**Self-driving transport vehicle for press dies**

**Who needs it**
- We move dies between store and press line in our customers' stamping plants.
- Forklifts can't carry the large dies, and overhead cranes block the hall.
- We build and repair our own equipment, so our fitters must be able to service it on a customer's site.

**What it must do**
- Carry a 50 t die on a flat deck. Dies measure up to 5.2 × 2.3 m.
- Accept a die foot of 150 × 150 mm with 10 t on it anywhere on the deck.
- Drive lengthways, sideways and diagonally, and turn on the spot while loaded.
- Drive at 20 m/min under full load, for 2 hours without recharging.
- Stop within 10 mm of its mark at a station.

**Limits**
- Outside size: 7.0 × 3.3 m at most. Deck no higher than 880 mm.
- Empty mass: 15 t at most, for the plant cranes.
- Floor load: 5.5 t per wheel at most, with the die's centre of gravity up to 200 mm off the middle across the deck and 50 mm along it.
- Floors: slopes up to 1%, and up to 12 mm out of flat under the vehicle.
- The deck stays level within 10 mm while driving, empty or loaded.

**Safety and surroundings**
- ISO 3691-4. People walk on all sides.
- If power fails, it stops and the load doesn't sink.
- Indoors, 5 to 40 °C, with oil and metal dust.

**Service**
- Two fitters change any wheel or drive on site within one shift.

**Volume and cost**
- 12 vehicles a year.
- Build cost of €320,000 or less each.

**Design reasoning**

## What one wheel may carry

I reckon with 63.2 t: the die plus 13.2 t of vehicle. With the die off centre by the permitted 200 and 50 mm, and supports at 880 mm across and 1,200 mm along, the worst corner carries 50/4 · (1 + 200/880 + 50/1,200) + 13.2/4 = 19.2 t. Three wheels there would carry 6.4 t each, over the floor limit. Four carry 4.8 t, or 47 kN. So the vehicle gets 16 wheels, and every wheel part is sized for 47 kN.

For driving I allow 4% of the weight for rolling resistance and slope: 63.2 · 9.81 · 0.04 = 24.8 kN.

## Steering, springing and where the motors go

| Choice | Option | At the brief's limits | Result |
|---|---|---|---|
| Steering | Wheel pairs turned by their speed difference | 16 motors drive and steer | chosen |
| | Each wheel with its own steering motor | 16 more motors and drives | loses on cost |
| | Mecanum wheels | 4.8 t on one small roller at a time | loses on floor pressure and joints |
| Suspension | Steel springs | 10% load change over 12 mm means 0.65 kN/mm, so the die sinks the deck by 61/0.65 = 94 mm | loses |
| | Linked hydraulic cylinders | share the load and restore the height | chosen |
| Motor place | On the wheel axes | two geared motors need 2 · 390 = 780 mm; 320 mm is free | loses |
| | Beside the axle, with a chain | fits | chosen |

Eight modules stand in two rows 1,760 mm apart, at a pitch of 1,200 mm. Each has two wheels, swivels ±135° and has no steering motor. The cost aim settles that choice, and with it catalogue motors, chains and flat-cut plate.

## A deck that takes a foot anywhere

The deck is a 20 mm S355 plate on crossed webs. Openings above the modules, lifting lugs, end boxes and oil filler give access from above. Plugs of the same 20 mm plate fill them flush, and screwed 6 mm liners hold the plugs down. An open filler hole, 130 mm across, would take 59% of the deck from under a die foot. So this hole has a plug too, on two 60 × 20 mm bars that stand on edge between the cross webs. It is to be tested under a 10 t foot.

A 10 t foot in the middle of a module plug, on its 490 mm ledge, gives about 3 · 98,100/(2π · 20²) · (1 + 1.3 ln(245/85)) = 280 MPa. In the deck's largest open panels, 818 × 640 mm at each end, it gives about 320 MPa. This plate yields at 345 MPa. Alone, the 818 mm header beside an end box's opening would reach 98.1 · (818/4 − 150/8)/48 = 380 MPa, so it relies on the deck welded on top: with 100 mm of that as its flange it reaches 98.1 · (818/4 − 150/8)/90.3 = 202 MPa. So do the filler's bars: with 100 mm of deck as its flange, one bar under the whole foot reaches 98.1 · (460/4 − 150/8)/29.6 = 319 MPa. The filler's plug, with all 10 t on it, reaches 98.1/2 · (55.2 − 26.7)/7.07 = 198 MPa.

A long die on its end feet bends the frame over the modules: 245 kN · (2.525 − 1.2) m = 325 kN m. Deck and bottom flange are 360 mm apart, so the flange takes 900 kN. Beside the pump opening it has 310 × 20 mm left: 146 MPa.

## Inside a module

- **Rocker.** It tilts ±4° on two 60 mm pins, so both wheels share the load. The wheels can differ in height by 2 · 333 · sin 4° = 46 mm.
- **Suspension.** A 100 mm cylinder has 80 mm of stroke. The worst leg needs 94 kN, or 120 bar; the supply gives 160. The cylinder stands on a ball, and four 50 mm rods take the side loads. Two disc springs soften a landing die.
- **Swivel.** A four-point ball ring, rated 900 kN static, joins the module to the frame.
- **Axle.** At the 80 mm bearing seat's shoulder, 47 kN · 85 mm gives 79 MPa.
- **Oil and current.** A rotary union and a slip ring lie on the swivel axis, so the hoses and cables on the frame stay still.

## Force needed and force available

| Motion | Needed | Available |
|---|---|---|
| Travel, heaviest wheel | 47 kN · 0.04 · 0.16 m = 300 N m | 4.8 · 50 · 2 · 0.9 = 430 N m rated |
| Steering on the spot, per wheel | scrub 0.6 · 47 · 0.17/4 = 1.2 kN m, so 580 N m at the wheel, plus 300 for rolling | 1,200 N m peak |
| Lifting, per leg | 94 kN | 125 kN |

The chain's 2:1 ratio keeps the reducer at 600 N m in the peak, under its 650. Chain pull is then 1,200/0.1215 = 9.9 kN, against a breaking load of 60. At 3,000 rpm the wheels turn at 30 rpm, which is 30 m/min.

## Made without moulds or patterns

Twelve vehicles need 96 modules and 192 wheels a year. Flat-cut, welded and turned parts suit that number, and our own shop can repeat them.

| Pieces | Material | Process | What it asks of the shape |
|---|---|---|---|
| Deck, webs, long bands, plugs | S355, 20 and 12 mm | laser-cut; frame parts welded | flat; webs cross in half laps with 3 mm of play |
| Corner bands | S355 | sawn from flat, milled | straight bevels |
| Module pads | S355, 40 mm | flame-cut, milled after welding | 3 mm recess for the ring |
| Trays, carriers | S355 | flame-cut, drilled, milled | bores square to the faces |
| Rocker plates | S355, 30 mm | flame-cut; bored after welding | 2 mm to face off |
| Pins, stub axles | 42CrMo4 | turned from tempered bar | stepped rounds |
| Wheel cores | C45 | turned from hollow bar | screw-on sprocket |
| Sprockets | C45 | turned, milled, hardened | side relief on the teeth |
| Bushes, guide sleeves | phosphor bronze | turned from tube | seat and bore in one chucking |
| End boxes, panel, doors, hub covers | S235 | laser-cut, bent where needed, powder-coated | one sheet thickness per piece |
| Mudguards, chain covers | S355 | laser-cut, bent, powder-coated | screw tabs |

Motors, reducers, chains, bearings, press-on tyres, slewing rings, cylinders, valves and nearly all electronics are bought; a small output board is our own.

## Energy, guidance and stopping

Travel takes 24.8 kN · 0.333 m/s = 8.3 kW at the wheels. I allow 12 kW with losses and controls, or 24 kWh in two hours. Two 48 V, 300 Ah packs hold 28.8 kWh.

Four 270° scanners hang at the cut corners, where together they see all sides. They also serve navigation. A reader in each end box finds a floor code at the station. There are ten palm buttons round the vehicle and one stop on the panel.

Spring brakes and seat valves close without current. A burst valve guards each cylinder. Trunk cables and hoses run between the long webs through lined windows.

## Assembly and repair

The frame is welded upside down on the deck plate, then machined and painted. Each module is built on a bench, raised to its pad and held by twelve M16 screws from above. Slip ring and rotary union follow through the same opening. Then come hydraulics, end boxes, cables, plugs and liners.

For a tyre, the fitter removes the guards, opens the chain and takes off the hub cover and lock nut; the wheel then slides off. A geared motor sits in slots, with a jack bolt that tensions the chain.

## Check against the brief

| Target | Verdict |
|---|---|
| 50 t payload | met by calculation for static load: 146 of 345 MPa in the bottom flange, 94 of 125 kN per leg; weld fatigue to be worked out, load test at 110% to follow |
| Die 5.2 × 2.3 m | met: frame 6.0 × 2.8 m |
| 10 t foot anywhere | to be tested: 280 MPa on a module plug, and about 320 in the deck's end panels and over the filler's bars |
| 5.5 t per wheel | 4.8 t by calculation on a level floor; to be tested on slopes and uneven floors |
| All directions, turning on the spot | met by calculation; steering is short-time duty |
| 20 m/min for 2 h | speed met by calculation; 2 h to be tested: 24 of 28.8 kWh with new packs, which leaves little for lifting, cold and ageing; at 80% of their capacity they hold 23, so they must be larger or be replaced sooner |
| 7.0 × 3.3 m | met: 6.20 × 2.94 m over towing eyes and buttons |
| Deck 880 mm | met: 796 mm fully raised |
| Empty mass 15 t | met: estimated at 12 t; the pieces add up to 13.2 |
| 1% slope, 12 mm unevenness | met by calculation once the deck is levelled: a corner module needs 20 + 12 = 32 mm, within ±40 mm of stroke |
| Level within 10 mm; stop within 10 mm | to be tested; a floor 12 mm higher under one end's supports tilts the deck too far, so levelling on the move has to be worked out first |
| ISO 3691-4; power failure | to be tested, once the safety functions' performance levels are worked out |
| 5 to 40 °C, oil and dust | to be tested; the end boxes' open vent slots let metal dust in and need filters |
| Wheel or drive in one shift | to be tested |
| 12 a year | suits the processes; capacity to be planned |
| €320,000 | not costed |

Some margins are thin. The tyres are rated 5 t and carry up to 4.8 on a level floor, so the die's position limits matter. If slopes and uneven floors bring them past 5 t, which is still to be calculated, they need a higher rating. As a centred die lands, the accumulators let the deck sink by 0.75 l · (1 − 71/98)/78.5 cm² = 26 mm. At the worst corner it is 39 mm, nearly all of the 40 mm below mid stroke, so the vehicle controller has to raise the deck before loading and level it before driving. Steering on the spot needs twice the motors' rated torque, so repeated turns need pauses: the vehicle controller has to reckon the motors' heat from their current, and wait before a turn that would overheat them. Neither routine is in the model yet.

design.py (build123d, millimetres) builds the pieces and their assembly, and ends with product, the parts list, where each made piece names the folder of its shop programs. Its other words: bodies: what moves as one, the first standing still; joins: how the copies of a body hold; joints: a tree, each at 0 in the pose drawn; stops: copies that meet at the end of a range; couples: gears, screws, belts and cables; rolls: how it runs on the floor; cables: drawn only; order: each copy with the way it comes from, and how far; show: about six seconds of the product at work; along: threaded on before the wire is fixed; carries: the load of its use; yearly: how many are made in a year; spec: the ratings, loads, sizes and flows of such a product; drives: what moves each axis; tools: tool points with their payload; tolerances: datums, sizes and fits that matter, by piece. Part 1 of 4:

FILE: design.py
from collections import defaultdict
from math import acos, asin, atan2, cos, degrees, hypot, pi, radians, sin, sqrt, tan

from build123d import *


def ring(d, count, start=0):
    """Places on a bolt circle."""
    return [(d / 2 * cos(radians(start + 360 * i / count)), d / 2 * sin(radians(start + 360 * i / count))) for i in range(count)]


def grid(a, b, x=0, y=0):
    """The corners of a rectangle a by b about x, y."""
    return [(x + i * a / 2, y + j * b / 2) for i, j in ((-1, -1), (1, -1), (1, 1), (-1, 1))]


def pair(a, x=0, y=0):
    """Two places a apart along x."""
    return [(x - a / 2, y), (x + a / 2, y)]


# ---------------------------------------------------------------- standard sizes
PITCH = {3: 0.5, 4: 0.7, 5: 0.8, 6: 1.0, 8: 1.25, 10: 1.5, 12: 1.75, 16: 2.0}
CLEAR = {3: 3.4, 4: 4.5, 5: 5.5, 6: 6.6, 8: 9, 10: 11, 12: 13.5, 16: 17.5}
CAP_HEAD = {3: (5.5, 2.5), 4: (7, 3), 5: (8.5, 4), 6: (10, 5), 8: (13, 6), 10: (16, 8), 12: (18, 10), 16: (24, 14)}
BUTTON_HEAD = {5: (9.5, 2.75, 3), 6: (10.5, 3.3, 4), 8: (14, 4.4, 5)}
PORT_D, PORT_PITCH = 16.662, 1.337  # ISO 228 G3/8
FITTING, FITTING_L, PORT_SPACE = 22, 20, 44  # hexagon and length of a G3/8 hose fitting; between two of them
SUNK_D, SUNK_HEAD, SUNK_DEPTH = 8, 17.92, 4.96  # ISO 10642 M8
SUNK_HOLE, SUNK_BELOW = 10, 0.8  # ISO 273 coarse, for the long pitches; the heads lie under the face
NIPPLE_THREAD, NIPPLE_PITCH, NIPPLE_L, GREASE_WAY = 8, 1.0, 5.5, 7  # DIN 71412 grease nipple M8 x 1
SLIP, RUN, LEAD = 0.04, 0.06, 1  # off a spigot, off a journal; lead-in chamfer
PRESS, CLOSE_IN = 0.09, 0.08  # on a bronze bush; on its bore, which closes by so much as it is pressed in
CUP_PRESS, CONE_PLAY = 0.06, 0.02  # near P7 for the cups, which turn; g6 for the cones, which the nut sets

# ---------------------------------------------------------------- frame
LENGTH, HEIGHT, UNDERSIDE, CORNER = 6000, 750, 370, 100
WIDTH = 2800
BAND_T, PLATE_T = 12, 20
BAND_H = HEIGHT - UNDERSIDE
INNER_X, INNER_Y = LENGTH / 2 - BAND_T, WIDTH / 2 - BAND_T
INNER_CORNER = CORNER - BAND_T * (2 - sqrt(2))
CEILING, FLOOR_TOP = HEIGHT - PLATE_T, UNDERSIDE + PLATE_T
LINER_T, LINER_MARGIN, LINER_COUNT, LINER_GAP = 6, 110, 4, 4
LINER_L = (LENGTH - 2 * LINER_MARGIN + LINER_GAP) / LINER_COUNT - LINER_GAP
LINERS = [((i - 1.5) * (LINER_L + LINER_GAP), 0) for i in range(LINER_COUNT)]
LINER_SCREWS = grid(1320, 2440) + grid(1320, 960)  # the liners unscrew, and keep the plugs in the deck's openings
MODULE_HATCH, FILLER_HATCH, FILLER_AT, LUG_HATCH = 530, 130, (-70, 110), (220, 240)  # openings under the liners
PLUG_PLAY, HAND_HOLE, CROWN_HOLE = 2, (100, 30), (150, 60)
LEDGE_BORE, LEDGE_D, LEDGE_W, LUG_LEDGE = 490, 590, 15, (240, 50)  # ring under a module's opening; how far the other ledges stand out
BOX_HATCH, BEARER_H = (440, 685), 120  # opening over an end box, framed by the long web, two bearers and a header
FILLER_BAR_H, HOOK_HOLE = 60, 20  # the bars under the filler's plug end above the trunk's edging; a hook lifts the plug
MODULE_PITCH, ROW_Y = 1200, 880
STATIONS = [MODULE_PITCH * (i - 1.5) for i in range(4)]
BAY, WEB_BOTTOM = 700, 450  # between the two cross webs of a station
WEB_XS = [x + s * (BAY + PLATE_T) / 2 for x in STATIONS for s in (-1, 1)]
SPINE_Y, SPINE_W, SPINE_END = 330, 760, 2310  # long webs and their bottom flange
LAP_Z, LAP_PLAY = 560, 3  # the webs cross in half laps, which take plate to EN 10029 class A (19.4 to 21.3)
TRUNK = (500, 200, 560)  # cable window of the cross webs: width, height, middle
WAY_Z, WAY_D, RIM_WAY_Y, HOSE_WAY_Y = 685, 40, 1300, 1060  # cable ways under the deck
FEED_X, FEED_Z, FEED_D, END_WAY_X, END_WAY_Z = 480, 445, 60, 2330, 645  # ways from the spine to the valve blocks
CHARGE_WAY = (2880, 540)  # way through the long web for the charging leads
PAD_W, PAD_T, PAD_Z, PAD_HOLE, PAD_RECESS = 620, 40, 620, 310, 3
PAD_CLAMPS = grid(600, 520)  # tooling holes
RIB_Y, RIB_H, RIB_WAY = 280, CEILING - PAD_Z - PAD_T, (180, 36)
RIB_WAY_R, TRUNK_R = 18, 50
LUG_X, LUG_H, LUG_EYE, LUG_EYE_Z, LUG_CROWN = 1280, 170, 36, 695, 52  # lifting lugs under the deck's openings, for shackles of 8.5 t
LUG_HATCHES = grid(2 * LUG_X, 2 * ROW_Y)
TOW_Z, TOW_R = 480, 50  # towing eyes for the same shackle, on the end bands and in line with the long webs
REACH_IN = (2560, 1180)  # corner cut from each end floor, under the last accumulator's gas valve
PLATE_AT, PLATE_SIZE = (2535, 532), (270, 42, 1)  # data plate
HATCH_L, HATCH_H, HATCH_T, HATCH_NOTCH = 288, 84, 3, (180, 64)
HATCH_SCREWS = pair(220, 0, 46)
DOME_Z, LOW_DOME_Z, DOME_X, DOME_PITCH = 634, 487, 110, 890
STOP_XS = [DOME_X + k * DOME_PITCH for k in (-2, 0, 2)]
LAMP_XS = [DOME_X + k * DOME_PITCH for k in (-1, 1)]
STOP_PLATE, STOP_PLATE_T, STOP_POCKET, STOP_SCREWS = 100, 3, 62, grid(82, 82)
DOME_HOLE, STOP_D = 30.5, 100  # IEC 60947-5-1 mounting hole D30
LAMP_D, LAMP_THREAD, LAMP_PITCH = 92, 20, 1.5
PANEL_X, PANEL_Z, PANEL_L, PANEL_H, PANEL_T = -2648, 555, 470, 292, 3
PAN_L, PAN_H, PAN_DEPTH, PAN_T = 412, 236, 40, 2
PANEL_SCREWS = grid(446, 268) + pair(446) + [(0, -134), (0, 134)]
HMI_AT, HMI_L, HMI_H, HMI_CUT, HMI_SCREEN = (-66, -15), 230, 155, (196, 124), (178, 98)
HMI_SCREWS = grid(214, 140)
CONTROL_HOLE = 22.3  # IEC 60947-5-1 mounting hole D22
PANEL_STOP, PANEL_SOCKET = (97, 62), (126, -88)
PANEL_RESET, PANEL_KEY, PANEL_SELECTORS = (97, 10), (97, -44), [(160, 70 - 55 * i) for i in range(3)]
PANEL_CONTROLS = [PANEL_STOP, PANEL_SOCKET, PANEL_RESET, PANEL_KEY, *PANEL_SELECTORS]
PENDANT_Y, PENDANT_Z, PENDANT = -1235, 565, (90, 190, 75)
END_SCREWS = [(0, -60), (0, 60)]  # pendant at one end, charging socket at the other
END_HOLE = 50

# ---------------------------------------------------------------- end boxes, scanners, castor
BOX_X, BOX_L, BOX_BOTTOM, BOX_T, BOX_LIP = 2595, 460, 100, 4, 40
BOX_W = 2000
BOX_H = UNDERSIDE - BOX_BOTTOM
BOX_SCREWS = grid(BOX_L + 48, 1800) + grid(BOX_L + 48, 900)
BOX_WINDOWS = [(-670, 640), (0, 560), (670, 640)]  # middle and width of the openings over a box
VENT, VENTS = (8, 90), [(y + 24 * i, 150) for y in (-620, 620) for i in range(-4, 5)]  # slots in the wall that faces the end
ANTENNAS = pair(1660, 0, 150)  # of the pendant's receiver and of the radio
RESCUE_AT, RELEASE_AT = (-330, 135), (-420, 135)  # 24 V rescue inlet and brake release key, beside the control box's door
HATCH_Y = SPINE_Y + PLATE_T / 2 - LEDGE_W + BOX_HATCH[1] / 2
BOX_HATCHES, HEADER_Y = grid(2 * BOX_X, 2 * HATCH_Y), HATCH_Y + BOX_HATCH[1] / 2 - LEDGE_W
DOOR_AT, DOOR, DOOR_T, DOORWAY = (130, 135), (720, 224), 3, (660, 176)  # in the wall that faces the end
DOOR_SCREWS = grid(690, 200) + [(0, -100), (0, 100)]
ISOLATOR_AT, ISOLATOR, ISOLATOR_HOLE, ISOLATOR_SCREWS = (-305, 130), (120, 120, 90), 66, grid(90, 90)  # beside the battery box's door
# What stands in the boxes and on the pump tray: size, screw, screw pitches, places
UNITS = {
    "Battery": ((380, 600, 260), 10, (300, 500), [(0, -680), (0, 680)]),
    "Main fuse": ((60, 150, 60), 6, (0, 120), [(170, -110)]),
    "Control fuse": ((40, 80, 40), 6, (0, 56), [(180, 30)]),
    "Charge fuse": ((50, 110, 50), 6, (0, 80), [(175, 145)]),
    "Charge contactor": ((70, 90, 80), 6, (0, 66), [(165, 290)]),
    "Contactor": ((100, 130, 110), 6, (0, 106), [(10, -130), (10, 60)]),
    "Bus block": ((100, 520, 70), 6, (0, 480), [(-150, 0)]),
    "Code reader": ((70, 110, 50), 6, (0, 80), [(20, 250)]),
    "Converter": ((160, 90, 70), 6, (130, 0), [(-120, 300)]),
    "Diode module": ((70, 100, 60), 6, (0, 70), [(-130, 440)]),
    "Valve contactor": ((60, 80, 70), 6, (0, 56), [(-165, 130), (-165, 20)]),
    "Network switch": ((80, 160, 50), 6, (0, 130), [(-150, -200)]),
    "Pendant receiver": ((110, 130, 45), 6, (0, 100), [(20, -820)]),
    "Breaker block": ((90, 140, 70), 6, (0, 110), [(130, 240)]),
    "Vehicle controller": ((200, 260, 80), 6, (0, 220), [(0, 0)]),
    "Safety controller": ((130, 220, 110), 6, (0, 180), [(0, -260)]),
    "Radio": ((110, 130, 45), 6, (0, 100), [(0, 820)]),
    "Sounder": ((90, 90, 70), 6, (60, 0), [(-130, 620)]),
    "Release fuse": ((40, 80, 40), 6, (0, 56), [(175, -190)]),
    "Pump unit": ((320, 400, 240), 10, (260, 340), [(0, 0)]),
}
POWER_UNITS = ["Battery", "Main fuse", "Control fuse", "Charge fuse", "Charge contactor", "Contactor", "Bus block", "Code reader"]
CONTROL_UNITS = ["Converter", "Diode module", "Breaker block", "Valve contactor", "Vehicle controller", "Safety controller", "Network switch",
                 "Pendant receiver", "Radio", "Sounder", "Code reader", "Release fuse"]
LENS_D = 44  # a code reader looks down through the floor of each box
BOARD_AT, BOARD_L, BOARD_W, BOARD_T, BOARD_SCREWS, STANDOFF = (60, 440), 110, 70, 1.6, grid(100, 60), 12
BOARD_INLET, BOARD_INPUTS, BOARD_OUTPUTS = (-38, -27), (-14, -27), [(-29 + 20 * i, 27) for i in range(4)]
PUMP_TRAY, PUMP_TRAY_T, PUMP_WINDOW, PUMP_TRAY_SCREWS = (440, 560), 6, (360, 450), grid(400, 510)
TANK_H, PUMP_PORT_Z, PUMP_LANE = 140, 485, 40  # the hoses leave the pump unit side by side
SERVICE_WINDOW = (520, 440)
DRIVE, DRIVE_Z, DRIVE_SCREWS = (260, 160, 70), 500, grid(240, 130)
VALVE, VALVE_Y, VALVE_Z, VALVE_SCREWS = (120, 90, 90), 1190, 510, pair(90)
SCAN_BACK, SCAN_T, SCAN_W, SCAN_NECK, SCAN_FOOT, SCAN_BOTTOM = 140, 4, 130, 96, 120, 122
SCAN_Z, SCANNER, HOOD_H = 195, (102, 104, 95), 50
SCAN_CHEEK, SCAN_WINDOW, SCAN_NOTCH = (110, 205, 352), (60, 26, 62, 327), (38, 50)
SCAN_HOLE, SCAN_HOLE_Z = 20, 305
SCAN_SCREWS, SCAN_TOP_SCREWS = pair(60, 0, 255), pair(80, 0, 30)
APRON_W, APRON_H, APRON_SCREWS = 116, 92, pair(70, 0, 36)
SCAN_WAY = (2520, 1130)  # cable holes in the end floors
CASTOR_X, CASTOR_Y, CASTOR_D, CASTOR_W, CASTOR_TRAIL, CASTOR_TOP = -2495, -1215, 110, 40, 70, 150
CASTOR_SCREWS, ARM_T, ARM_LEG, ARM_RIB, ARM_HOLE = grid(70, 70), 6, 95, 45, 54
CASTOR_STROKE = 150  # each way 56 for the deck's corner in full roll or pitch, 4 for springs and tyres, and 15 for the floor
POST_X, POST_Y, POST_W, POST_T, POST_BOTTOM, POST_FOOT = -2372, -1110, 60, 6, 95, 56
RAIL, RAIL_H, CARRIAGE, CARRIAGE_Z = 15, 28, (34, 60), 210  # profile rail of size 15, holes 60 apart
RAIL_HOLES, RAIL_STOP, CARRIAGE_SCREWS = [(0, 60 * (i - 1.5)) for i in range(4)], 10, grid(26, 26)
RAIL_SCREWS = RAIL_HOLES[::3]
POST_SCREWS = [(POST_X + 38, POST_Y + s * 15) for s in (-1, 1)]

# ---------------------------------------------------------------- wheel module
SWIVEL, STROKE, ROCK = 135, 80, 4
WHEEL_D, RIM_D, WHEEL_W, WHEEL_IN, CROWN = 320, 268, 170, 248, 1
TYRE_SEAT, TYRE_PRESS, TYRE_COLLAR, TYRE_COLLAR_T = 254, 0.08, 264, 4  # press-on band tyre for a 10 inch rim; it is pressed up to the collar
AXLE_Z = WHEEL_D / 2
CAP_D, CAP_T, CAP_SCREWS = 224, 3, ring(198, 6, 15)
GEAR_M, RING_TEETH, PINION_TEETH, BACKLASH = 4, 128, 20, 0.3
RING_H, RING_STEP, RING_PILOT, RACE_D, RING_BORE = 48, 8, 496, 402, 310
OUTER_BOLTS, INNER_BOLTS = ring(460, 12, 15), ring(346, 12)
RING_TOP = PAD_Z + PAD_RECESS
TRAY_D, TRAY_T, TRAY_SPIGOT, ARM_W, ARM_END = 390, 95, 5, 94, 338
TRAY_Z = RING_TOP - RING_H - RING_STEP - TRAY_T
TRAY_WAY, TRAY_WAY_R, TRAY_WAY_ROOM, TRAY_CLAMPS = 56, 122, 62, grid(250, 104)
SPRING_ROOM, SPRING_ROOM_H = 168, 60  # pocket under the tray for the disc springs
ENCODER_X = GEAR_M * (RING_TEETH + PINION_TEETH) / 2
ENCODER_D, ENCODER_SEAT, ENCODER_PILOT, ENCODER_SHAFT, ENCODER_SCREWS = 58, TRAY_T - 8, 36, 10, ring(48, 3)  # 58 mm clamping flange
PINION_W, PINION_HUB, PINION_HUB_H, PINION_Z = 20, 36, 14, TRAY_Z + TRAY_T + 3
POST_D, POST_R, POST_L = 60, 300, 85
POST_ANGLE = SWIVEL + degrees(asin((ARM_W + POST_D) / 2 / POST_R))
SWIVEL_POSTS = [(POST_R * cos(radians(POST_ANGLE)), s * POST_R * sin(radians(POST_ANGLE))) for s in (1, -1)]
ROD_D, ROD_L, ROD_SOCKET, ROD_THREAD, RODS = 50, 450, 80, 40, grid(180, 172)
ROD_PRESS, ROD_PLAY = 0.05, 0.07  # the rods are cooled and pressed into the tray; more play in the sleeves, for the position of four rods
ROD_POSITION = 0.045  # of each socket and each sleeve's bore; the two together stay under the least play, 0.1
SLEEVE_D, SLEEVE_COLLAR, SLEEVE_IN, SLEEVE_UP = 62, 76, 60, 120
WIPER_D, WIPER_H, GREASE_ROOM, SLEEVE_NIPPLE_Z = 56, 5, (52, 40, 64), 52  # rod wiper 50 x 56 x 5; diameter, foot and top of the grease room
CARRIER = (270, 260, 100)
CARRIER_TOP = AXLE_Z + CARRIER[2] / 2
BARREL_D, BORE_D, RAM_D, BARREL_H, FOOT_T, FOOT_PILOT, FOOT_SCREWS = 125, 100, 80, 230, 20, 84, grid(50, 184)
FOOT_THREAD, FOOT_SEAT, BALL_D = 30, 24, 70  # the barrel stands on a ball in its foot, and so takes no side load
DISC_OD, DISC_ID, DISC_T, DISC_H = 160, 82, 10, 13.2  # DIN 2093 A 160, 13.5 high when free: the keeper preloads the pair to 16 kN
DISC_PLAY, DISC_GUIDE = 1, 22  # DIN 2093 guide clearance for this bore; length of the guide
RAM_BUSH, RAM_BUSH_L = 85, 20  # ISO 3547 wrapped bush
KEEPER_D, KEEPER_T = 110, 10
KEEPER_SEAT, KEEPER_SEAT_H = 150, 3  # faced to size from the floor of the spring room; the slip ring is centred in it
KEEPER_SHIM = (RAM_D, 100, 1)  # DIN 988; picked from 0.2 to 1.8 for the free height of the two discs
SEAT_Z = TRAY_T + TRAY_SPIGOT - KEEPER_SEAT_H
COLLECTOR_D, COLLECTOR_BORE, COLLECTOR_H, COLLECTOR_LIFT = 296, 142, 111, 23  # slip ring round the ram; its disc passes over the rods' screws
COLLECTOR_FOOT, COLLECTOR_SCREWS = 6, ring(128, 4, 45)
COLLECTOR_BOX, COLLECTOR_LEADS = (90, 50, 135), (-28, -6, 12, 24)  # its plug box: width, depth, middle; where its four leads arrive
STEM_D, STEM_PITCH, STEM_L, BURST_H = 36, 2, 20, 28  # burst valve and rotary union screw into the ram, one on the other
UNION_D, UNION_BLOCK, UNION_H, UNION_PORT = 84, (76, 46), 76, 55
STAY_T, STAY_W, STAY_NECK, STAY_RISE, STAY_SCREWS = 4, 104, 60, 22, pair(30, 0, -214)
PIN_D, PIN_L, PIN_SEAT, PIN_FLANGE, PIN_FLANGE_T, PIN_SCREWS = 60, 91, 80, 130, 12, ring(106, 4, 45)
BUSH_D, BUSH_L, BUSH_FLANGE, BUSH_FLANGE_T, BUSH_BORE = 70, 55, 90, 4.5, 60
BUSH_RING, BUSH_RING_ROOM, BUSH_GROOVE = 3, (65, 3.8), (63, 4, -25)  # O-ring's cord and its recess; diameter, width and place of the grease groove
ROCKER_T, ROCKER_IN, CROSS_IN, CROSS_DOWN, CROSS_UP = 30, 160, 144, 105, 120
SPOT, END_PLAY = 2, 0.5  # depth of the faces that are cut on the welded rocker; of the carrier between the pins' shoulders
PIN_SHIM = 1  # under each pin's flange; picked from 0.2 to 1.8, so that the end play is 0.3 to 0.7
PIN_FACE = CROSS_IN + ROCKER_T - SPOT + PIN_SHIM
PIN_SEAT_L = PIN_FACE - CARRIER[0] / 2 - BUSH_FLANGE_T - END_PLAY / 2
PIN_GREASE = PIN_SEAT_L + END_PLAY / 2 + BUSH_FLANGE_T - BUSH_GROOVE[2]
ROCKER_OUT, CROSS_CLAMPS = ROCKER_IN + ROCKER_T, grid(250, 130)  # tooling holes
SIDE_END, SIDE_TAIL, SIDE_DOWN, SIDE_UP, SIDE_SHOULDER, SIDE_HUMP, SIDE_R = 453, 185, 120, 212, 150, 125, 70
STRAP_W, STRAP_T = 120, 40
STRAP_TOP = AXLE_Z - CARRIER[2] / 2 * cos(radians(ROCK)) - CARRIER[1] / 2 * sin(radians(ROCK))
AXLE_PILOT, AXLE_PILOT_L, AXLE_FLANGE, AXLE_FLANGE_T, AXLE_SCREWS = 60, 12, 150, 16, ring(124, 8)
BEARING_ID, BEARING_OD, BEARING_T, CUP_W, BEARING_SPAN = 80, 125, 29, 22, 142  # ISO 355 32016 X, back to back
SEAL_ID, SEAL_OD, SEAL_W, SEAL_SEAT = 100, 130, 12, -2  # ISO 6194 shaft seal
NUT_THREAD, NUT_PITCH, NUT_D, NUT_T = 75, 2, 98, 13  # ISO 2982 lock nut KM 15
TAB_D, TAB_T, TAB_W, TAB_R = 104, 1.5, 8, 34  # ISO 2982 tab washer MB 15; its inner tab stands in a groove of the thread
AXLE_FACE = ROCKER_OUT - SPOT
AXLE_SHOULDER = WHEEL_IN - AXLE_FACE
AXLE_SEAT_END, AXLE_END = AXLE_SHOULDER + BEARING_SPAN - 5, AXLE_SHOULDER + BEARING_SPAN + TAB_T + NUT_T + 3.5
CORE_BORE, CORE_ROOM, CORE_HUB, CORE_HUB_L, CORE_PILOT, CORE_PILOT_L = 114, 160, 212, 23, 160, 5
CHAIN_P, ROLLER_D, CHAIN_IN, CHAIN_PLATE, CHAIN_H = 25.4, 15.88, 17, 7.4, 21  # ISO 606 16B-1
# Its pins, and what the connecting link adds: floating by 1 and either way round, that link clears the tyre's collar by 2 and the side plate by 3
CHAIN_PIN, CHAIN_W, CHAIN_CLIP = 8.28, 36.1, 5.4
SMALL_TEETH, LARGE_TEETH, CHAIN_LINKS, DRIVE_X = 15, 30, 46, 292  # 46 links are taut at 292.16, which leaves 6 of sag
SLACKEN, TAKE_UP = 2, 13  # the geared motor slides in slots, in to close a new chain and out for 2.2% of wear
JACK_Y, JACK_L, JACK_HEAD, JACK_NUT = 105, 70, 7.5, 10.8  # an M12 bolt in the cross plate pushes it out, and backs up its screws
SPROCKET_T, SPROCKET_HUB, SPROCKET_HUB_L, SPROCKET_FILLET, SPROCKET_SCREWS = 15, 80, 38, 2, ring(186, 6)
SPROCKET_IN = WHEEL_IN - CORE_HUB_L - SPROCKET_T
ROLLER_SEAT_R, TOOTH_TIP_W = 8.05, 9.6  # ISO 606 for 16B: the roller's seat, and what the side relief leaves of a tooth's width at its tip
SHAFT_D, KEY_W, KEY_TOP, KEYWAY_TOP, WASHER_D, WASHER_T = 40, 12, 23, 23.3, 64, 6  # DIN 6885 key 12 x 8
REDUCER_RATIO, REDUCER_D, REDUCER_L, REDUCER_PILOT, REDUCER_SCREWS = 50, 142, 175, 130, ring(185, 4)
MOTOR_SQUARE, MOTOR_L, MOTOR_PILOT, MOTOR_SHAFT, MOTOR_SCREWS = 130, 215, 110, 22, ring(145, 4, 45)  # 130 servo flange
GUARD_T, GUARD_R, GUARD_DOWN, GUARD_TAIL, GUARD_DEPTH, GUARD_TAB = 3, 172, 112, 35, 224, 38
GUARD_SCREWS = [((GUARD_R + 23) * cos(radians(a)), (GUARD_R + 23) * sin(radians(a))) for a in (90, 45)]
COVER_DEPTH, COVER_END, COVER_DOWN, COVER_UP, COVER_CUT, COVER_FOOT, COVER_WALL = 60, 417, 118, 140, 24, 36, 45
COVER_SCREWS = [(-COVER_END - 22, -45), (-COVER_END - 22, 70)]
OPEN_WHEEL = "3a"

# ---------------------------------------------------------------- the die that it carries
DIE_L, DIE_LUG, DIE_LOW, DIE_GAP, DIE_HIGH = 4340, 420, 856, 85, 595
DIE_W = 2260
DIE_LOW_RIBS = [[70, 630, 1080, 1510, 1930], [70, 640, 1080, 1510, 1915], [70, 400, 940, 1440, 1800]]
DIE_LOW_ROWS = [(560, 812), (312, 512), (64, 254)]
DIE_HIGH_RIBS = [[70, 960, 1570, 2170], [70, 590, 950, 1295, 1650, 1960]]
DIE_HIGH_ROWS = [(345, 545), (62, 302)]
DIE_RIB, DIE_POCKET, DIE_CLAMPS = 40, 60, [610, 1320, 2010]
DIE_PAD_XS, DIE_PAD = [s * x - 30 for x in DIE_CLAMPS for s in (-1, 1)], (120, 56)
DIE_GRILLES, DIE_TALL_GRILLES = [(-1340, 408), (-500, 408), (520, 408), (1390, 408)], [(-820, 683), (960, 683)]
DIE_SLOTS, DIE_SLOT, DIE_END_GUARD = [-1930, -560, 580, 1990], 50, (1880, 110)
DIE_PORTS, DIE_PORT_Z, DIE_BOSS = [-1770, -350, 450, 1860], 625, (125, 20)
DIE_SWELLS = [(-1720, 240), (-1210, 260), (-370, 350), (465, 350), (1790, 220)]  # middle and length of the cast pads over the ports
DIE_PINS, DIE_PIN_D, DIE_PIN_Y, DIE_PIN_X = (300, 240), 56, 915, 2090
DIE_PLATES, DIE_PLATE = [(1185, 115), (1185, 200)], (176, 60)
DIE_TAG_AT, DIE_TAG, DIE_STOP = (1360, 672), (176, 104), (180, 60)
DIE_LUG_STEP, DIE_LIP, DIE_FLAP_TAG = 40, 50, (70, 42)
DIE_RESTS, DIE_REST = grid(4780, 1480), (170, 120)  # storage blocks between the lugs of the two halves


# ================================================================ sketches and features that many pieces share
def outline(*points):
    """A closed polygon; a third number rounds that corner, or chamfers it if it is negative."""
    with BuildSketch() as sketch:
        with BuildLine():
            Polyline(*[p[:2] for p in points], close=True)
        make_face()
        for x, y, size in [p for p in points if len(p) > 2]:
            corner = sketch.vertices().sort_by_distance((x, y, 0))[0]
            fillet(corner, size) if size > 0 else chamfer(corner, -size)
    return sketch.sketch


def section(*points):
    """Half the section of a round piece about Z, as (radius, z)."""
    return Plane.XZ * outline(*points)


def bent(t, *points):
    """The edge of a bent sheet, by its middle line. The inside radius is one and a half thicknesses."""
    with BuildSketch() as sketch:
        with BuildLine():
            FilletPolyline(*points, radius=2 * t)
        trace(line_width=t)
    return sketch.sketch


def rod(d, z0, z1, places=((0, 0),), mode=Mode.ADD):
    """Rounds along Z."""
    with Locations(*[(x, y, (z0 + z1) / 2) for x, y in places]):
        Cylinder(d / 2, abs(z1 - z0), mode=mode)


def holes(d, z0, z1, places=((0, 0),)):
    rod(d, z0, z1, places, Mode.SUBTRACT)


def block(length, width, z0, z1, places=((0, 0),), mode=Mode.ADD):
    with Locations(*[(x, y, (z0 + z1) / 2) for x, y in places]):
        Box(length, width, abs(z1 - z0), mode=mode)


def blind_threads(d, mouth, end, places=((0, 0),)):
    """Tapped holes, drilled three pitches deeper."""
    holes(d, mouth, end, places)
    holes(tap_drill(d), mouth, end + 3 * PITCH[d] * (1 if end > mouth else -1), places)


def tap_drill(d):
    return {8: 6.8, 12: 10.2}.get(d, d - PITCH[d])


def circles(d, places):
    """Holes in a sketch."""
    with Locations(*places):
        Circle(d / 2, mode=Mode.SUBTRACT)


def windows(length, width, radius, places):
    with Locations(*places):
        RectangleRounded(length, width, radius, mode=Mode.SUBTRACT)


def lead_in(part, d, z, places=((0, 0),), size=LEAD):
    """Chamfers the round edges of that diameter at that height."""
    rounds = [e for e in part.edges().filter_by(GeomType.CIRCLE) if abs(2 * e.radius - d) < 0.01]
    chamfer([e for e in rounds if any((e.arc_center - Vector(x, y, z)).length < 0.01 for x, y in places)], size)


def polar(r, angle, about=(0, 0)):
    return (about[0] + r * cos(angle), about[1] + r * sin(angle))


def all_round(line, count):
    """The face inside a line that is repeated round the origin."""
    return Face(Wire([edge.rotate(Axis.Z, 360 * i / count) for i in range(count) for edge in line.edges()]))


def spur_gear(teeth):
    """Involute teeth of 20 degrees; a tooth points along x."""
    pitch_r, pressure = GEAR_M * teeth / 2, radians(20)
    base, root, tip = pitch_r * cos(pressure), pitch_r - 1.25 * GEAR_M, pitch_r + GEAR_M

    def half(r):
        roll = acos(min(base / r, 1))
        return (pi * GEAR_M - BACKLASH) / 4 / pitch_r + tan(pressure) - pressure - tan(roll) + roll

    start, foot = max(base, root), half(root) + 1.7 / root * (base > root)
    radii = [start + (tip - start) * f for f in ((0, 0.1, 0.3, 0.6, 1) if base > root else (0, 0.5, 1))]
    with BuildLine() as tooth:
        for side in (-1, 1):
            flank = [polar(r, side * half(r)) for r in radii]
            ThreePointArc(*flank[:3])
            if base > root:
                ThreePointArc(*flank[2:])
                Line(flank[0], polar(root + 2, side * half(root)))
                RadiusArc(polar(root + 2, side * half(root)), polar(root, side * foot), side * 2.1)
        Line(polar(tip, -half(tip)), polar(tip, half(tip)))
        Line(polar(root, foot), polar(root, 2 * pi / teeth - foot))
    return all_round(tooth, teeth)


def pitch_radius(teeth):
    return CHAIN_P / 2 / sin(pi / teeth)


def tip_radius(teeth):
    return round(pitch_radius(teeth) + 0.35 * ROLLER_D)


def sprocket(teeth):
    """ISO 606 teeth: the seat's angle and the flank's radius lie between those of the least and the largest gap. A seat lies on +x."""
    r, tip, step = pitch_radius(teeth), tip_radius(teeth), 2 * pi / teeth
    flank, seat_end = 0.15 * ROLLER_D * (teeth + 2), pi - radians(130 - 90 / teeth) / 2
    feet = [polar(ROLLER_SEAT_R, s * seat_end, (r, 0)) for s in (-1, 1)]
    x, y = polar(ROLLER_SEAT_R + flank, seat_end, (r, 0))
    reach = atan2(y, x) - acos((x * x + y * y + tip * tip - flank * flank) / (2 * hypot(x, y) * tip))
    with BuildLine() as gap:
        ThreePointArc(feet[0], (r - ROLLER_SEAT_R, 0), feet[1])
        RadiusArc(polar(tip, -reach), feet[0], -flank)
        RadiusArc(feet[1], polar(tip, reach), -flank)
        RadiusArc(polar(tip, reach), polar(tip, step - reach), -tip)
    return all_round(gap, teeth)


def sprocket_disc(teeth, stock=1):
    """Half the section of the disc that the teeth are cut from. Its ISO 606 side relief, an arc of one pitch, leads them into the chain."""
    tip, relief = tip_radius(teeth), (SPROCKET_T - TOOTH_TIP_W) / 2
    start, rim = tip - sqrt(relief * (2 * CHAIN_P - relief)), tip + stock
    drop = CHAIN_P - sqrt(CHAIN_P ** 2 - (rim - start) ** 2)
    with BuildSketch() as sketch:
        with BuildLine():
            Polyline((start, SPROCKET_T), (0, SPROCKET_T), (0, 0), (start, 0))
            RadiusArc((start, 0), (rim, drop), -CHAIN_P)
            Line((rim, drop), (rim, SPROCKET_T - drop))
            RadiusArc((rim, SPROCKET_T - drop), (start, SPROCKET_T), -CHAIN_P)
        make_face()
    return Plane.XZ * sketch.sketch


# ================================================================ frame
def make_deck_plate():
    # Openings for the modules' screws and plugs, the lifting lugs, the batteries and the oil filler
    with BuildPart() as deck:
        with BuildSketch() as plan:
            Rectangle(2 * INNER_X, 2 * INNER_Y)
            chamfer(plan.vertices(), INNER_CORNER)
            circles(MODULE_HATCH, [(x, s * ROW_Y) for x in STATIONS for s in (-1, 1)])
            circles(FILLER_HATCH, [FILLER_AT])
            windows(*LUG_HATCH, 40, LUG_HATCHES)
            windows(*BOX_HATCH, 20, BOX_HATCHES)
            circles(SUNK_D, shifted(LINER_SCREWS, *LINERS))
        extrude(amount=PLATE_T)
    return deck.part


def hand_holes(span):
    """Two slots in a plug's sketch, for hands or hooks."""
    with Locations((0, -span / 2), (0, span / 2)):
        SlotOverall(*HAND_HOLE, mode=Mode.SUBTRACT)


def make_module_plug():
    with BuildPart() as plug:
        with BuildSketch():
            Circle(MODULE_HATCH / 2 - PLUG_PLAY)
            hand_holes(LEDGE_BORE - 3 * HAND_HOLE[1])
        extrude(amount=PLATE_T)
    return plug.part


def make_box_plug():
    with BuildPart() as plug:
        with BuildSketch():
            RectangleRounded(*[size - 2 * PLUG_PLAY for size in BOX_HATCH], 20)
            hand_holes(BOX_HATCH[1] - 4 * HAND_HOLE[1])
        extrude(amount=PLATE_T)
    return plug.part


def make_lug_plug():
    """The lug's crown stands in its slot."""
    with BuildPart() as plug:
        with BuildSketch():
            RectangleRounded(*[size - 2 * PLUG_PLAY for size in LUG_HATCH], 40)
            windows(*CROWN_HOLE, 15, [(0, 0)])
        extrude(amount=PLATE_T)
    return plug.part


def make_filler_plug():
    with BuildPart() as plug:
        with BuildSketch():
            Circle(FILLER_HATCH / 2 - PLUG_PLAY)
            circles(HOOK_HOLE, [(0, 0)])
        extrude(amount=PLATE_T)
    return plug.part


def make_module_ledge():
    """Its flats lie on the pad's ribs, and the ring screws pass inside it."""
    with BuildPart() as ledge:
        with BuildSketch():
            Circle(LEDGE_D / 2)
            Rectangle(LEDGE_D + 2, 2 * RIB_Y - PLATE_T, mode=Mode.INTERSECT)
            circles(LEDGE_BORE, [(0, 0)])
        extrude(amount=PLATE_T)
    return ledge.part


def flat_bar(length, width):
    with BuildPart() as bar:
        block(length, width, 0, PLATE_T)
    return bar.part


def make_lug_ledge():
    return flat_bar(*LUG_LEDGE)


BEARER_SPAN, HEADER_SPAN = (SPINE_Y + PLATE_T / 2, HEADER_Y), (WEB_XS[-1] + PLATE_T / 2, INNER_X)


def make_hatch_bearer():
    """It stands on edge, from the long web to the header."""
    return flat_bar(BEARER_SPAN[1] - BEARER_SPAN[0], BEARER_H)


def make_hatch_header():
    """It stands on edge, from the last cross web to the end band."""
    return flat_bar(HEADER_SPAN[1] - HEADER_SPAN[0], BEARER_H)


def make_filler_bar():
    """It stands on edge, between the two middle cross webs."""
    return flat_bar(MODULE_PITCH - BAY - 2 * PLATE_T, FILLER_BAR_H)


def make_deck_liner():
    with BuildPart() as liner:
        with BuildSketch():
            RectangleRounded(LINER_L, WIDTH - 2 * LINER_MARGIN, 5)
        extrude(amount=LINER_T)
        with Locations(*[(x, y, LINER_T) for x, y in LINER_SCREWS]):
            CounterSinkHole(SUNK_HOLE / 2, SUNK_HEAD / 2 + SUNK_BELOW, counter_sink_angle=90)
    return liner.part


def shifted(places, *origins):
    """A hole pattern, repeated about each origin."""
    return [(x + a, y + b) for a, b in origins for x, y in places]


SIDE_STOPS = [(x, DOME_Z - UNDERSIDE) for x in STOP_XS]
SIDE_LAMPS = [(x, DOME_Z - UNDERSIDE) for x in LAMP_XS]
SIDE_BAND_THREADS = shifted(HATCH_SCREWS, *[(x, 0) for x in STATIONS]) + shifted(STOP_SCREWS, *SIDE_STOPS)
PANEL_THREADS = shifted(PANEL_SCREWS, (PANEL_X, PANEL_Z - UNDERSIDE))


def side_band(with_panel):
    with BuildPart() as band:
        with BuildSketch():
            Rectangle(LENGTH - 2 * CORNER, BAND_H, align=(Align.CENTER, Align.MIN))
            windows(HATCH_NOTCH[0], 2 * HATCH_NOTCH[1], 20, [(x, 0) for x in STATIONS])
            circles(STOP_POCKET, SIDE_STOPS)
            circles(LAMP_THREAD, SIDE_LAMPS)
            circles(5, SIDE_BAND_THREADS)
            if with_panel:
                windows(PAN_L + 14, PAN_H + 14, 6, [(PANEL_X, PANEL_Z - UNDERSIDE)])
                circles(5, PANEL_THREADS)
        extrude(amount=BAND_T)
    return band.part


def make_near_band():
    return side_band(True)


def make_far_band():
    return side_band(False)


END_FITTING = (-PENDANT_Y, PENDANT_Z - UNDERSIDE)


def make_end_band():
    with BuildPart() as band:
        with BuildSketch():
            Rectangle(WIDTH - 2 * CORNER, BAND_H, align=(Align.CENTER, Align.MIN))
            circles(END_HOLE, [END_FITTING])
            circles(6, shifted(END_SCREWS, END_FITTING))
        extrude(amount=BAND_T)
    return band.part


CORNER_THREADS = shifted(STOP_SCREWS, (0, DOME_Z - UNDERSIDE))


def make_corner_band():
    """Its edges are bevelled by 45 degrees, to lie on the square ends of the side and end bands."""
    half = CORNER / sqrt(2)
    with BuildPart() as band:
        extrude(Plane.XZ * outline((BAND_T - half, 0), (half - BAND_T, 0), (half, BAND_T), (-half, BAND_T)), BAND_H, dir=(0, 1, 0))
        holes(STOP_POCKET, 0, BAND_T, [(0, DOME_Z - UNDERSIDE)])
        holes(LAMP_THREAD, 0, BAND_T, [(0, LOW_DOME_Z - UNDERSIDE)])
        holes(5, 0, BAND_T, CORNER_THREADS)
    return band.part


DRIVE_THREADS = shifted(DRIVE_SCREWS, *[(x, DRIVE_Z) for x in STATIONS])


def make_long_web():
    with BuildPart() as web:
        with BuildSketch():
            with Locations((0, (FLOOR_TOP + CEILING) / 2)):
                Rectangle(2 * INNER_X, CEILING - FLOOR_TOP)
            with Locations(*[(x, LAP_Z) for x in WEB_XS]):
                Rectangle(PLATE_T + LAP_PLAY, BAND_H, align=(Align.CENTER, Align.MIN), mode=Mode.SUBTRACT)
            windows(RIB_WAY[0], WAY_D, RIB_WAY_R, [(x, WAY_Z) for x in STATIONS])
            circles(FEED_D, [(x - FEED_X, FEED_Z) for x in STATIONS])
            circles(WAY_D, pair(2 * END_WAY_X, 0, END_WAY_Z))
            circles(FEED_D, pair(2 * CHARGE_WAY[0], 0, CHARGE_WAY[1]))
            circles(6, DRIVE_THREADS)
        extrude(amount=PLATE_T)
    return web.part


VALVE_THREADS = shifted(VALVE_SCREWS, (-VALVE_Y, VALVE_Z), (VALVE_Y, VALVE_Z))


def make_cross_web():
    with BuildPart() as web:
        with BuildSketch():
            add(outline((-INNER_Y, CEILING), (-INNER_Y, WEB_BOTTOM), (-SPINE_W / 2 - 100, WEB_BOTTOM), (-SPINE_W / 2 + 10, FLOOR_TOP),
                        (SPINE_W / 2 - 10, FLOOR_TOP), (SPINE_W / 2 + 100, WEB_BOTTOM), (INNER_Y, WEB_BOTTOM), (INNER_Y, CEILING)))
            with Locations(*pair(2 * SPINE_Y, 0, LAP_Z)):
                Rectangle(PLATE_T + LAP_PLAY, BAND_H, align=(Align.CENTER, Align.MAX), mode=Mode.SUBTRACT)
            windows(TRUNK[0], TRUNK[1], TRUNK_R, [(0, TRUNK[2])])
            circles(WAY_D, pair(2 * RIM_WAY_Y, 0, WAY_Z) + pair(2 * HOSE_WAY_Y, 0, WAY_Z))
            circles(10, VALVE_THREADS)
        extrude(amount=PLATE_T)
    return web.part


def make_spine_flange():
    with BuildPart() as flange:
        with BuildSketch():
            Rectangle(2 * SPINE_END, SPINE_W)
            windows(*SERVICE_WINDOW, 60, [(x, 0) for x in STATIONS])
            windows(*PUMP_WINDOW, 30, [(0, 0)])
            circles(10, PUMP_TRAY_SCREWS)
        extrude(amount=PLATE_T)
    return flange.part


def corner_holes(places, back, side):
    """Holes that lie behind a cut corner of the +x end: (across, further back)."""
    return [(LENGTH / 2 - CORNER / 2 - (back + v - u) / sqrt(2), side * (WIDTH / 2 - CORNER / 2 - (back + v + u) / sqrt(2))) for u, v in places]


FLOOR_M10 = shifted(BOX_SCREWS, (BOX_X, 0))
FLOOR_M8 = [p for s in (-1, 1) for p in corner_holes(SCAN_TOP_SCREWS, SCAN_BACK, s) + corner_holes(APRON_SCREWS, 0, s)] + [(-x, -y) for x, y in POST_SCREWS]


def make_end_floor():
    with BuildPart() as floor:
        with BuildSketch():
            add(outline((SPINE_END, -INNER_Y), (INNER_X, -INNER_Y, -INNER_CORNER), (INNER_X, INNER_Y, -INNER_CORNER), (REACH_IN[0], INNER_Y),
                        (*REACH_IN, 20), (SPINE_END, REACH_IN[1])))
            for y, width in BOX_WINDOWS:
                windows(BOX_L - 40, width, 20, [(BOX_X, y)])
            circles(WAY_D, [(SCAN_WAY[0], s * SCAN_WAY[1]) for s in (-1, 1)])
            circles(10, FLOOR_M10)
            circles(8, FLOOR_M8)
        extrude(amount=PLATE_T)
    return floor.part


STAY_THREADS = [(x, -y) for x, y in STAY_SCREWS]


def make_module_pad():
    """The seat of the slewing ring looks along +z."""
    with BuildPart() as pad:
        with BuildSketch():
            Rectangle(BAY, PAD_W)
            circles(PAD_HOLE, [(0, 0)])
            circles(CLEAR[16], OUTER_BOLTS)
            circles(16, SWIVEL_POSTS)
            circles(8, STAY_THREADS)
            circles(CLEAR[8], PAD_CLAMPS)
        extrude(amount=PAD_T)
        holes(RING_PILOT, PAD_T - PAD_RECESS, PAD_T)
        lead_in(pad, RING_PILOT, PAD_T)
    return pad.part


def make_pad_rib():
    with BuildPart() as rib:
        with BuildSketch():
            Rectangle(BAY, RIB_H, align=(Align.CENTER, Align.MIN))
            windows(RIB_WAY[0], 2 * RIB_WAY[1] + 16, RIB_WAY_R, [(0, 0)])
        extrude(amount=PLATE_T)
    return rib.part


def make_lifting_lug():
    """A beam between two cross webs, up against the deck; its eye is the origin, and its crown stands in the deck's opening."""
    inner, outer, top = WEB_XS[5] + PLATE_T / 2 - LUG_X, WEB_XS[6] - PLATE_T / 2 - LUG_X, CEILING - LUG_EYE_Z
    with BuildPart() as lug:
        with BuildSketch():
            add(outline((inner, top - LUG_H), (outer, top - LUG_H), (outer, top), (LUG_CROWN, top, 20), (LUG_CROWN / 2, LUG_CROWN, 20),
                        (-LUG_CROWN / 2, LUG_CROWN, 20), (-LUG_CROWN, top, 20), (inner, top)))
            circles(LUG_EYE, [(0, 0)])
        extrude(amount=PLATE_T)
    return lug.part


def make_towing_eye():
    with BuildPart() as eye:
        with BuildSketch():
            Rectangle(TOW_R, 2 * TOW_R, align=(Align.MIN, Align.CENTER))
            with Locations((TOW_R, 0)):
                Circle(TOW_R)
            circles(LUG_EYE, [(TOW_R, 0)])
        extrude(amount=PLATE_T)
    return eye.part


# ================================================================ covers, panel, boxes and brackets
def make_wheel_hatch():
    with BuildPart() as hatch:
        with BuildSketch():
            add(outline((-HATCH_L / 2, 0), (HATCH_L / 2, 0), (HATCH_L / 2, HATCH_H, 10), (-HATCH_L / 2, HATCH_H, 10)))
            circles(CLEAR[5], HATCH_SCREWS)
        extrude(amount=HATCH_T)
    return hatch.part


def make_data_plate():
    with BuildPart() as plate:
        with BuildSketch():
            RectangleRounded(*PLATE_SIZE[:2], 3)
        extrude(amount=PLATE_SIZE[2])
    return plate.part


def make_button_plate():
    with BuildPart() as plate:
        with BuildSketch():
            RectangleRounded(STOP_PLATE, STOP_PLATE, 8)
            circles(DOME_HOLE, [(0, 0)])
            circles(CLEAR[5], STOP_SCREWS)
        extrude(amount=STOP_PLATE_T)
    return plate.part


def make_panel_bezel():
    with BuildPart() as bezel:
        with BuildSketch():
            RectangleRounded(PANEL_L, PANEL_H, 6)
            windows(PAN_L - 2 * PAN_T, PAN_H - 2 * PAN_T, 3, [(0, 0)])
            circles(CLEAR[5], PANEL_SCREWS)
        extrude(amount=PANEL_T)
    return bezel.part


def make_panel_pan():
    t, x, y = PAN_T, PAN_L / 2 - PAN_T / 2, PAN_H / 2 - PAN_T / 2
    with BuildPart() as pan:
        extrude(Plane.XZ * bent(t, (-x, PAN_DEPTH), (-x, t / 2), (x, t / 2), (x, PAN_DEPTH)), PAN_H / 2 - 3 * t, both=True)
        extrude(Plane.YZ * bent(t, (-y, PAN_DEPTH), (-y, t / 2), (y, t / 2), (y, PAN_DEPTH)), PAN_L / 2 - 3 * t, both=True)
        with BuildSketch():
            with Locations(HMI_AT):
                RectangleRounded(*HMI_CUT, 2)
            with Locations(*shifted(HMI_SCREWS, HMI_AT)):
                Circle(CLEAR[4] / 2)
            with Locations(*PANEL_CONTROLS):
                Circle(CONTROL_HOLE / 2)
        extrude(amount=t, mode=Mode.SUBTRACT)
    return pan.part


def unit_screws(name):
    """The screw pattern under a unit."""
    return sorted(set(grid(*UNITS[name][2])))


def unit_holes(names, z1):
    for name in names:
        holes(CLEAR[UNITS[name][1]], 0, z1, shifted(unit_screws(name), *UNITS[name][3]))


def box_tub(units, with_board=False):
    t, x = BOX_T, BOX_L / 2 - BOX_T / 2
    lip, top = BOX_L / 2 + BOX_LIP, BOX_H - t / 2
    with BuildPart() as tub:
        extrude(Plane.XZ * bent(t, (-lip, top), (-x, top), (-x, t / 2), (x, t / 2), (x, top), (lip, top)), BOX_W / 2 - t, both=True)
        holes(CLEAR[10], BOX_H - t, BOX_H, BOX_SCREWS)
        unit_holes(units, t)
        holes(LENS_D + 2, 0, t, UNITS["Code reader"][3])
        with BuildSketch(Plane.YZ.offset(BOX_L / 2)):
            with Locations(*VENTS):
                SlotOverall(VENT[1], VENT[0], rotation=90)
            with Locations(DOOR_AT):
                RectangleRounded(*DOORWAY, 15)
                with Locations(*DOOR_SCREWS):
                    Circle(5 / 2)
            if with_board:
                with Locations(*ANTENNAS, RELEASE_AT):
                    Circle(CONTROL_HOLE / 2)
                with Locations(RESCUE_AT):
                    Circle(DOME_HOLE / 2)
            else:
                with Locations(ISOLATOR_AT):
                    Circle(ISOLATOR_HOLE / 2)
                    with Locations(*ISOLATOR_SCREWS):
                        Circle(CLEAR[6] / 2)
        extrude(amount=-t, mode=Mode.SUBTRACT)
        if with_board:
            holes(CLEAR[4], 0, t, shifted(BOARD_SCREWS, BOARD_AT))
    return tub.part


def make_battery_tub():
    return box_tub(POWER_UNITS)


def make_control_tub():
    return box_tub(CONTROL_UNITS, True)


def make_box_end():
    with BuildPart() as end:
        extrude(outline((-BOX_L / 2, 0, 2.5 * BOX_T), (BOX_L / 2, 0, 2.5 * BOX_T), (BOX_L / 2, BOX_H - 1), (-BOX_L / 2, BOX_H - 1)), BOX_T, dir=(0, 0, 1))
    return end.part


def make_box_door():
    with BuildPart() as door:
        with BuildSketch():
            RectangleRounded(*DOOR, 12)
            circles(CLEAR[5], DOOR_SCREWS)
        extrude(amount=DOOR_T)
    return door.part


def make_pump_tray():
    with BuildPart() as tray:
        with BuildSketch():
            RectangleRounded(*PUMP_TRAY, 15)
            circles(CLEAR[10], PUMP_TRAY_SCREWS + unit_screws("Pump unit"))
        extrude(amount=PUMP_TRAY_T)
    return tray.part


def make_scanner_bracket():
    """The back lies in x, y (y up from the floor); foot and cheeks stand forward, the top flange back."""
    t, (cheek, low, high) = SCAN_T, SCAN_CHEEK
    foot, top, side = SCAN_BOTTOM + t / 2, UNDERSIDE - t / 2, SCAN_W / 2 - t / 2
    edge_on = Plane(origin=(0, 0, 0), x_dir=(0, 1, 0), z_dir=(1, 0, 0))
    with BuildPart() as bracket:
        extrude(edge_on * bent(t, (foot, SCAN_FOOT), (foot, t / 2), (high, t / 2)), SCAN_NECK / 2, both=True)
        extrude(edge_on * bent(t, (high + t, t / 2), (top, t / 2), (top, -46)), SCAN_W / 2, both=True)
        block(SCAN_NECK, 2 * t, 0, t, [(0, high + t / 2)])
        extrude(Plane.XZ.offset(-low) * bent(t, (-side, cheek), (-side, t / 2), (side, t / 2), (side, cheek)), high - low, dir=(0, 1, 0))
        with BuildSketch(edge_on):
            with Locations((SCAN_WINDOW[3], SCAN_WINDOW[2])):
                RectangleRounded(SCAN_WINDOW[1], SCAN_WINDOW[0], 5)
            with Locations((low, cheek)):
                RectangleRounded(2 * SCAN_NOTCH[1], 2 * SCAN_NOTCH[0], 8)
        extrude(amount=SCAN_W, both=True, mode=Mode.SUBTRACT)
        holes(SCAN_HOLE, 0, t, [(0, SCAN_HOLE_Z)])
        holes(CLEAR[6], 0, t, SCAN_SCREWS)
        with Locations(Plane.XZ.offset(-UNDERSIDE)):
            holes(CLEAR[8], 0, t, [(u, t - v) for u, v in SCAN_TOP_SCREWS])
    return bracket.part


def make_corner_apron():
    """The flange lies in x, y, and y runs in under the frame."""
    t = SCAN_T
    with BuildPart() as apron:
        extrude(Plane.YZ * bent(t, (52, t / 2), (t / 2, t / 2), (t / 2, APRON_H)), APRON_W / 2, both=True)
        holes(CLEAR[8], 0, t, APRON_SCREWS)
    return apron.part

def make_castor_post():
    """The rail's face lies in x, y (y up from the floor) and looks along -z."""
    t = POST_T
    with BuildPart() as post:
        extrude(Plane.YZ * bent(t, (POST_BOTTOM, t / 2), (UNDERSIDE - t / 2, t / 2), (UNDERSIDE - t / 2, POST_FOOT)), POST_W / 2, both=True)
        holes(4, 0, t, shifted(RAIL_SCREWS, (0, CARRIAGE_Z)))
        with Locations(Plane.XZ.offset(-UNDERSIDE)):
            holes(CLEAR[8], 0, t, [(y - POST_Y, x - POST_X) for x, y in POST_SCREWS])
    return post.part


ARM_X, ARM_Y = POST_X - RAIL_H - CASTOR_X, POST_Y - CASTOR_Y


def make_castor_arm():
    """Its origin lies on the castor's swivel axis."""
    t, root = ARM_T, ARM_X - 3.5 * ARM_T
    with BuildPart() as arm:
        extrude(outline((-100, -20), (-60, -60), (root, -60, 12), (root, ARM_Y + 30), (10, ARM_Y + 30), (-100, 20)), t, dir=(0, 0, 1))
        extrude(Plane.XZ.offset(-ARM_Y) * bent(t, (root - t, t / 2), (ARM_X - t / 2, t / 2), (ARM_X - t / 2, ARM_LEG)), 30, both=True)
        extrude(Plane.YZ * bent(t, (t - 60, t / 2), (-60 - 2.5 * t, t / 2), (-60 - 2.5 * t, ARM_RIB)), 56, both=True)
        holes(ARM_HOLE, 0, t)
        holes(CLEAR[8], 0, t, CASTOR_SCREWS)
        with Locations(Plane.YZ.offset(ARM_X - t)):
            holes(CLEAR[4], 0, t, shifted(CARRIAGE_SCREWS, (ARM_Y, CARRIAGE_Z - CASTOR_TOP)))
    return arm.part


def make_output_board():
    with BuildPart() as board:
        with BuildSketch():
            RectangleRounded(BOARD_L, BOARD_W, 3)
            circles(4.3, BOARD_SCREWS)
        extrude(amount=BOARD_T)
    return board.part


# ================================================================ swivel and suspension
TRAY_WAYS, ROD_SEAT = [(0, TRAY_WAY_R)], ROD_D - RUN - ROD_PRESS


def make_tray():
    top = TRAY_T + TRAY_SPIGOT
    with BuildPart() as tray:
        with BuildSketch() as plan:
            Circle(TRAY_D / 2)
            Rectangle(ARM_END, ARM_W, align=(Align.MIN, Align.CENTER))
            fillet([v for v in plan.vertices() if v.X > 0 and abs(v.Y) > 1], 20)
        extrude(amount=TRAY_T)
        rod(RING_BORE - 2 * SLIP, TRAY_T, top)
        holes(TRAY_WAY, 0, top, TRAY_WAYS)
        holes(TRAY_WAY_ROOM, 0, SPRING_ROOM_H, TRAY_WAYS)
        holes(SPRING_ROOM, 0, SPRING_ROOM_H)
        holes(RAM_BUSH, 0, top)
        holes(KEEPER_SEAT, SEAT_Z, top)
        blind_threads(6, SEAT_Z, SEAT_Z - 12, COLLECTOR_SCREWS)
        holes(CLEAR[8], 0, top, TRAY_CLAMPS)
        holes(CLEAR[16], 0, top, INNER_BOLTS + RODS)
        holes(ROD_SEAT, 0, ROD_SOCKET, RODS)
        holes(ENCODER_D + 4, 0, ENCODER_SEAT, [(ENCODER_X, 0)])
        holes(ENCODER_PILOT, 0, top, [(ENCODER_X, 0)])
        holes(CLEAR[4], 0, top, shifted(ENCODER_SCREWS, (ENCODER_X, 0)))
        lead_in(tray, RING_BORE - 2 * SLIP, top)
        lead_in(tray, KEEPER_SEAT, top)
        lead_in(tray, RAM_BUSH, SEAT_Z)
        lead_in(tray, ROD_SEAT, 0, RODS)
    return tray.part


def make_encoder_pinion():
    with BuildPart() as pinion:
        extrude(spur_gear(PINION_TEETH), PINION_W, dir=(0, 0, 1))
        rod(PINION_HUB, PINION_W, PINION_W + PINION_HUB_H)
        holes(ENCODER_SHAFT, 0, PINION_W + PINION_HUB_H)
        with Locations(Plane.YZ):
            holes(5, 0, PINION_HUB / 2, [(0, PINION_W + PINION_HUB_H / 2)])
    return pinion.part


def make_stop_post():
    with BuildPart() as post:
        revolve(section((CLEAR[16] / 2, 0), (POST_D / 2, 0, -LEAD), (POST_D / 2, POST_L, -LEAD), (CLEAR[16] / 2, POST_L)))
    return post.part


def make_guide_rod():
    """Chromed shafting; the tapped end lies at z = 0."""
    r = (ROD_D - RUN) / 2
    with BuildPart() as guide:
        revolve(section((0, 0), (r, 0, -LEAD), (r, -ROD_L, -2 * LEAD), (0, -ROD_L)))
        blind_threads(16, 0, -ROD_THREAD)
    return guide.part


def make_guide_sleeve():
    """A wiper at each end, and a grease room between; the nipple looks along x."""
    bore, seat, collar, wiper = (ROD_D + CLOSE_IN + ROD_PLAY) / 2, (SLEEVE_D + PRESS) / 2, SLEEVE_COLLAR / 2, WIPER_D / 2
    with BuildPart() as sleeve:
        revolve(section((wiper, -SLEEVE_IN), (seat, -SLEEVE_IN, -LEAD), (seat, 0), (collar, 0), (collar, SLEEVE_UP, -2 * LEAD), (wiper, SLEEVE_UP),
                        (wiper, SLEEVE_UP - WIPER_H), (bore, SLEEVE_UP - WIPER_H, -LEAD / 2), (bore, WIPER_H - SLEEVE_IN, -LEAD / 2), (wiper, WIPER_H - SLEEVE_IN)))
        holes(*GREASE_ROOM)
        with Locations(Plane.YZ):
            holes(NIPPLE_THREAD, 0, collar, [(0, SLEEVE_NIPPLE_Z)])
    return sleeve.part


def make_carrier():
    """Its origin lies on the rocker's axis, which runs along x."""
    length, width, height = CARRIER
    with BuildPart() as carrier:
        Box(length, width, height)
        holes(SLEEVE_D, -height / 2, height / 2, RODS)
        holes(FOOT_PILOT, height / 2 - FOOT_SEAT, height / 2)
        holes(12, height / 2, height / 2 - FOOT_THREAD, FOOT_SCREWS)
        holes(tap_drill(12), -height / 2, height / 2, FOOT_SCREWS)
        lead_in(carrier, SLEEVE_D, height / 2, RODS)
        lead_in(carrier, FOOT_PILOT, height / 2)
        with Locations(Plane.YZ, Plane.ZY):
            holes(BUSH_D, length / 2 - BUSH_BORE, length / 2)
        chamfer([e for e in carrier.edges().filter_by(GeomType.CIRCLE) if abs(e.arc_center.X) > length / 2 - 0.1], LEAD)
    return carrier.part


def make_ram_keeper():
    with BuildPart() as keeper:
        rod(KEEPER_D, 0, KEEPER_T)
        holes(NUT_THREAD + 1, 0, KEEPER_T)
    return keeper.part


def make_union_stay():
    """Its foot lies on the pad; its neck keeps the slip ring from turning, and its fork the rotary union. The origin is on the swivel's axis."""
    t, foot, step, tip, neck = STAY_T, STAY_SCREWS[0][1] - 16, -PAD_HOLE / 2 - 20, -20, STAY_NECK / 2
    with BuildPart() as stay:
        extrude(Plane.YZ * bent(t, (foot, t / 2), (step, t / 2), (step, STAY_RISE + t / 2), (tip, STAY_RISE + t / 2)), STAY_W / 2, both=True)
        extrude(outline((-neck, foot), (neck, foot), (neck, -100), (STAY_W / 2, -70), (STAY_W / 2, tip, 4), (-STAY_W / 2, tip, 4), (-STAY_W / 2, -70),
                        (-neck, -100)), STAY_RISE + t, dir=(0, 0, 1), mode=Mode.INTERSECT)
        block(UNION_BLOCK[0] + 1, 2 * UNION_BLOCK[1] + 1, STAY_RISE, STAY_RISE + t, mode=Mode.SUBTRACT)
        holes(CLEAR[8], 0, t, STAY_SCREWS)
    return stay.part


# ================================================================ rocker
def make_rocker_bush():
    bore, seat, flange = (PIN_D + CLOSE_IN) / 2, (BUSH_D + PRESS) / 2, BUSH_FLANGE / 2
    groove, width, middle = BUSH_GROOVE
    with BuildPart() as bush:
        revolve(section((bore, -BUSH_L), (seat, -BUSH_L, -LEAD), (seat, 0), (flange, 0), (flange, BUSH_FLANGE_T, -LEAD), (bore, BUSH_FLANGE_T)))
        holes(BUSH_RING_ROOM[0], BUSH_FLANGE_T - BUSH_RING_ROOM[1], BUSH_FLANGE_T)
        holes(groove, middle - width / 2, middle + width / 2)
    return bush.part
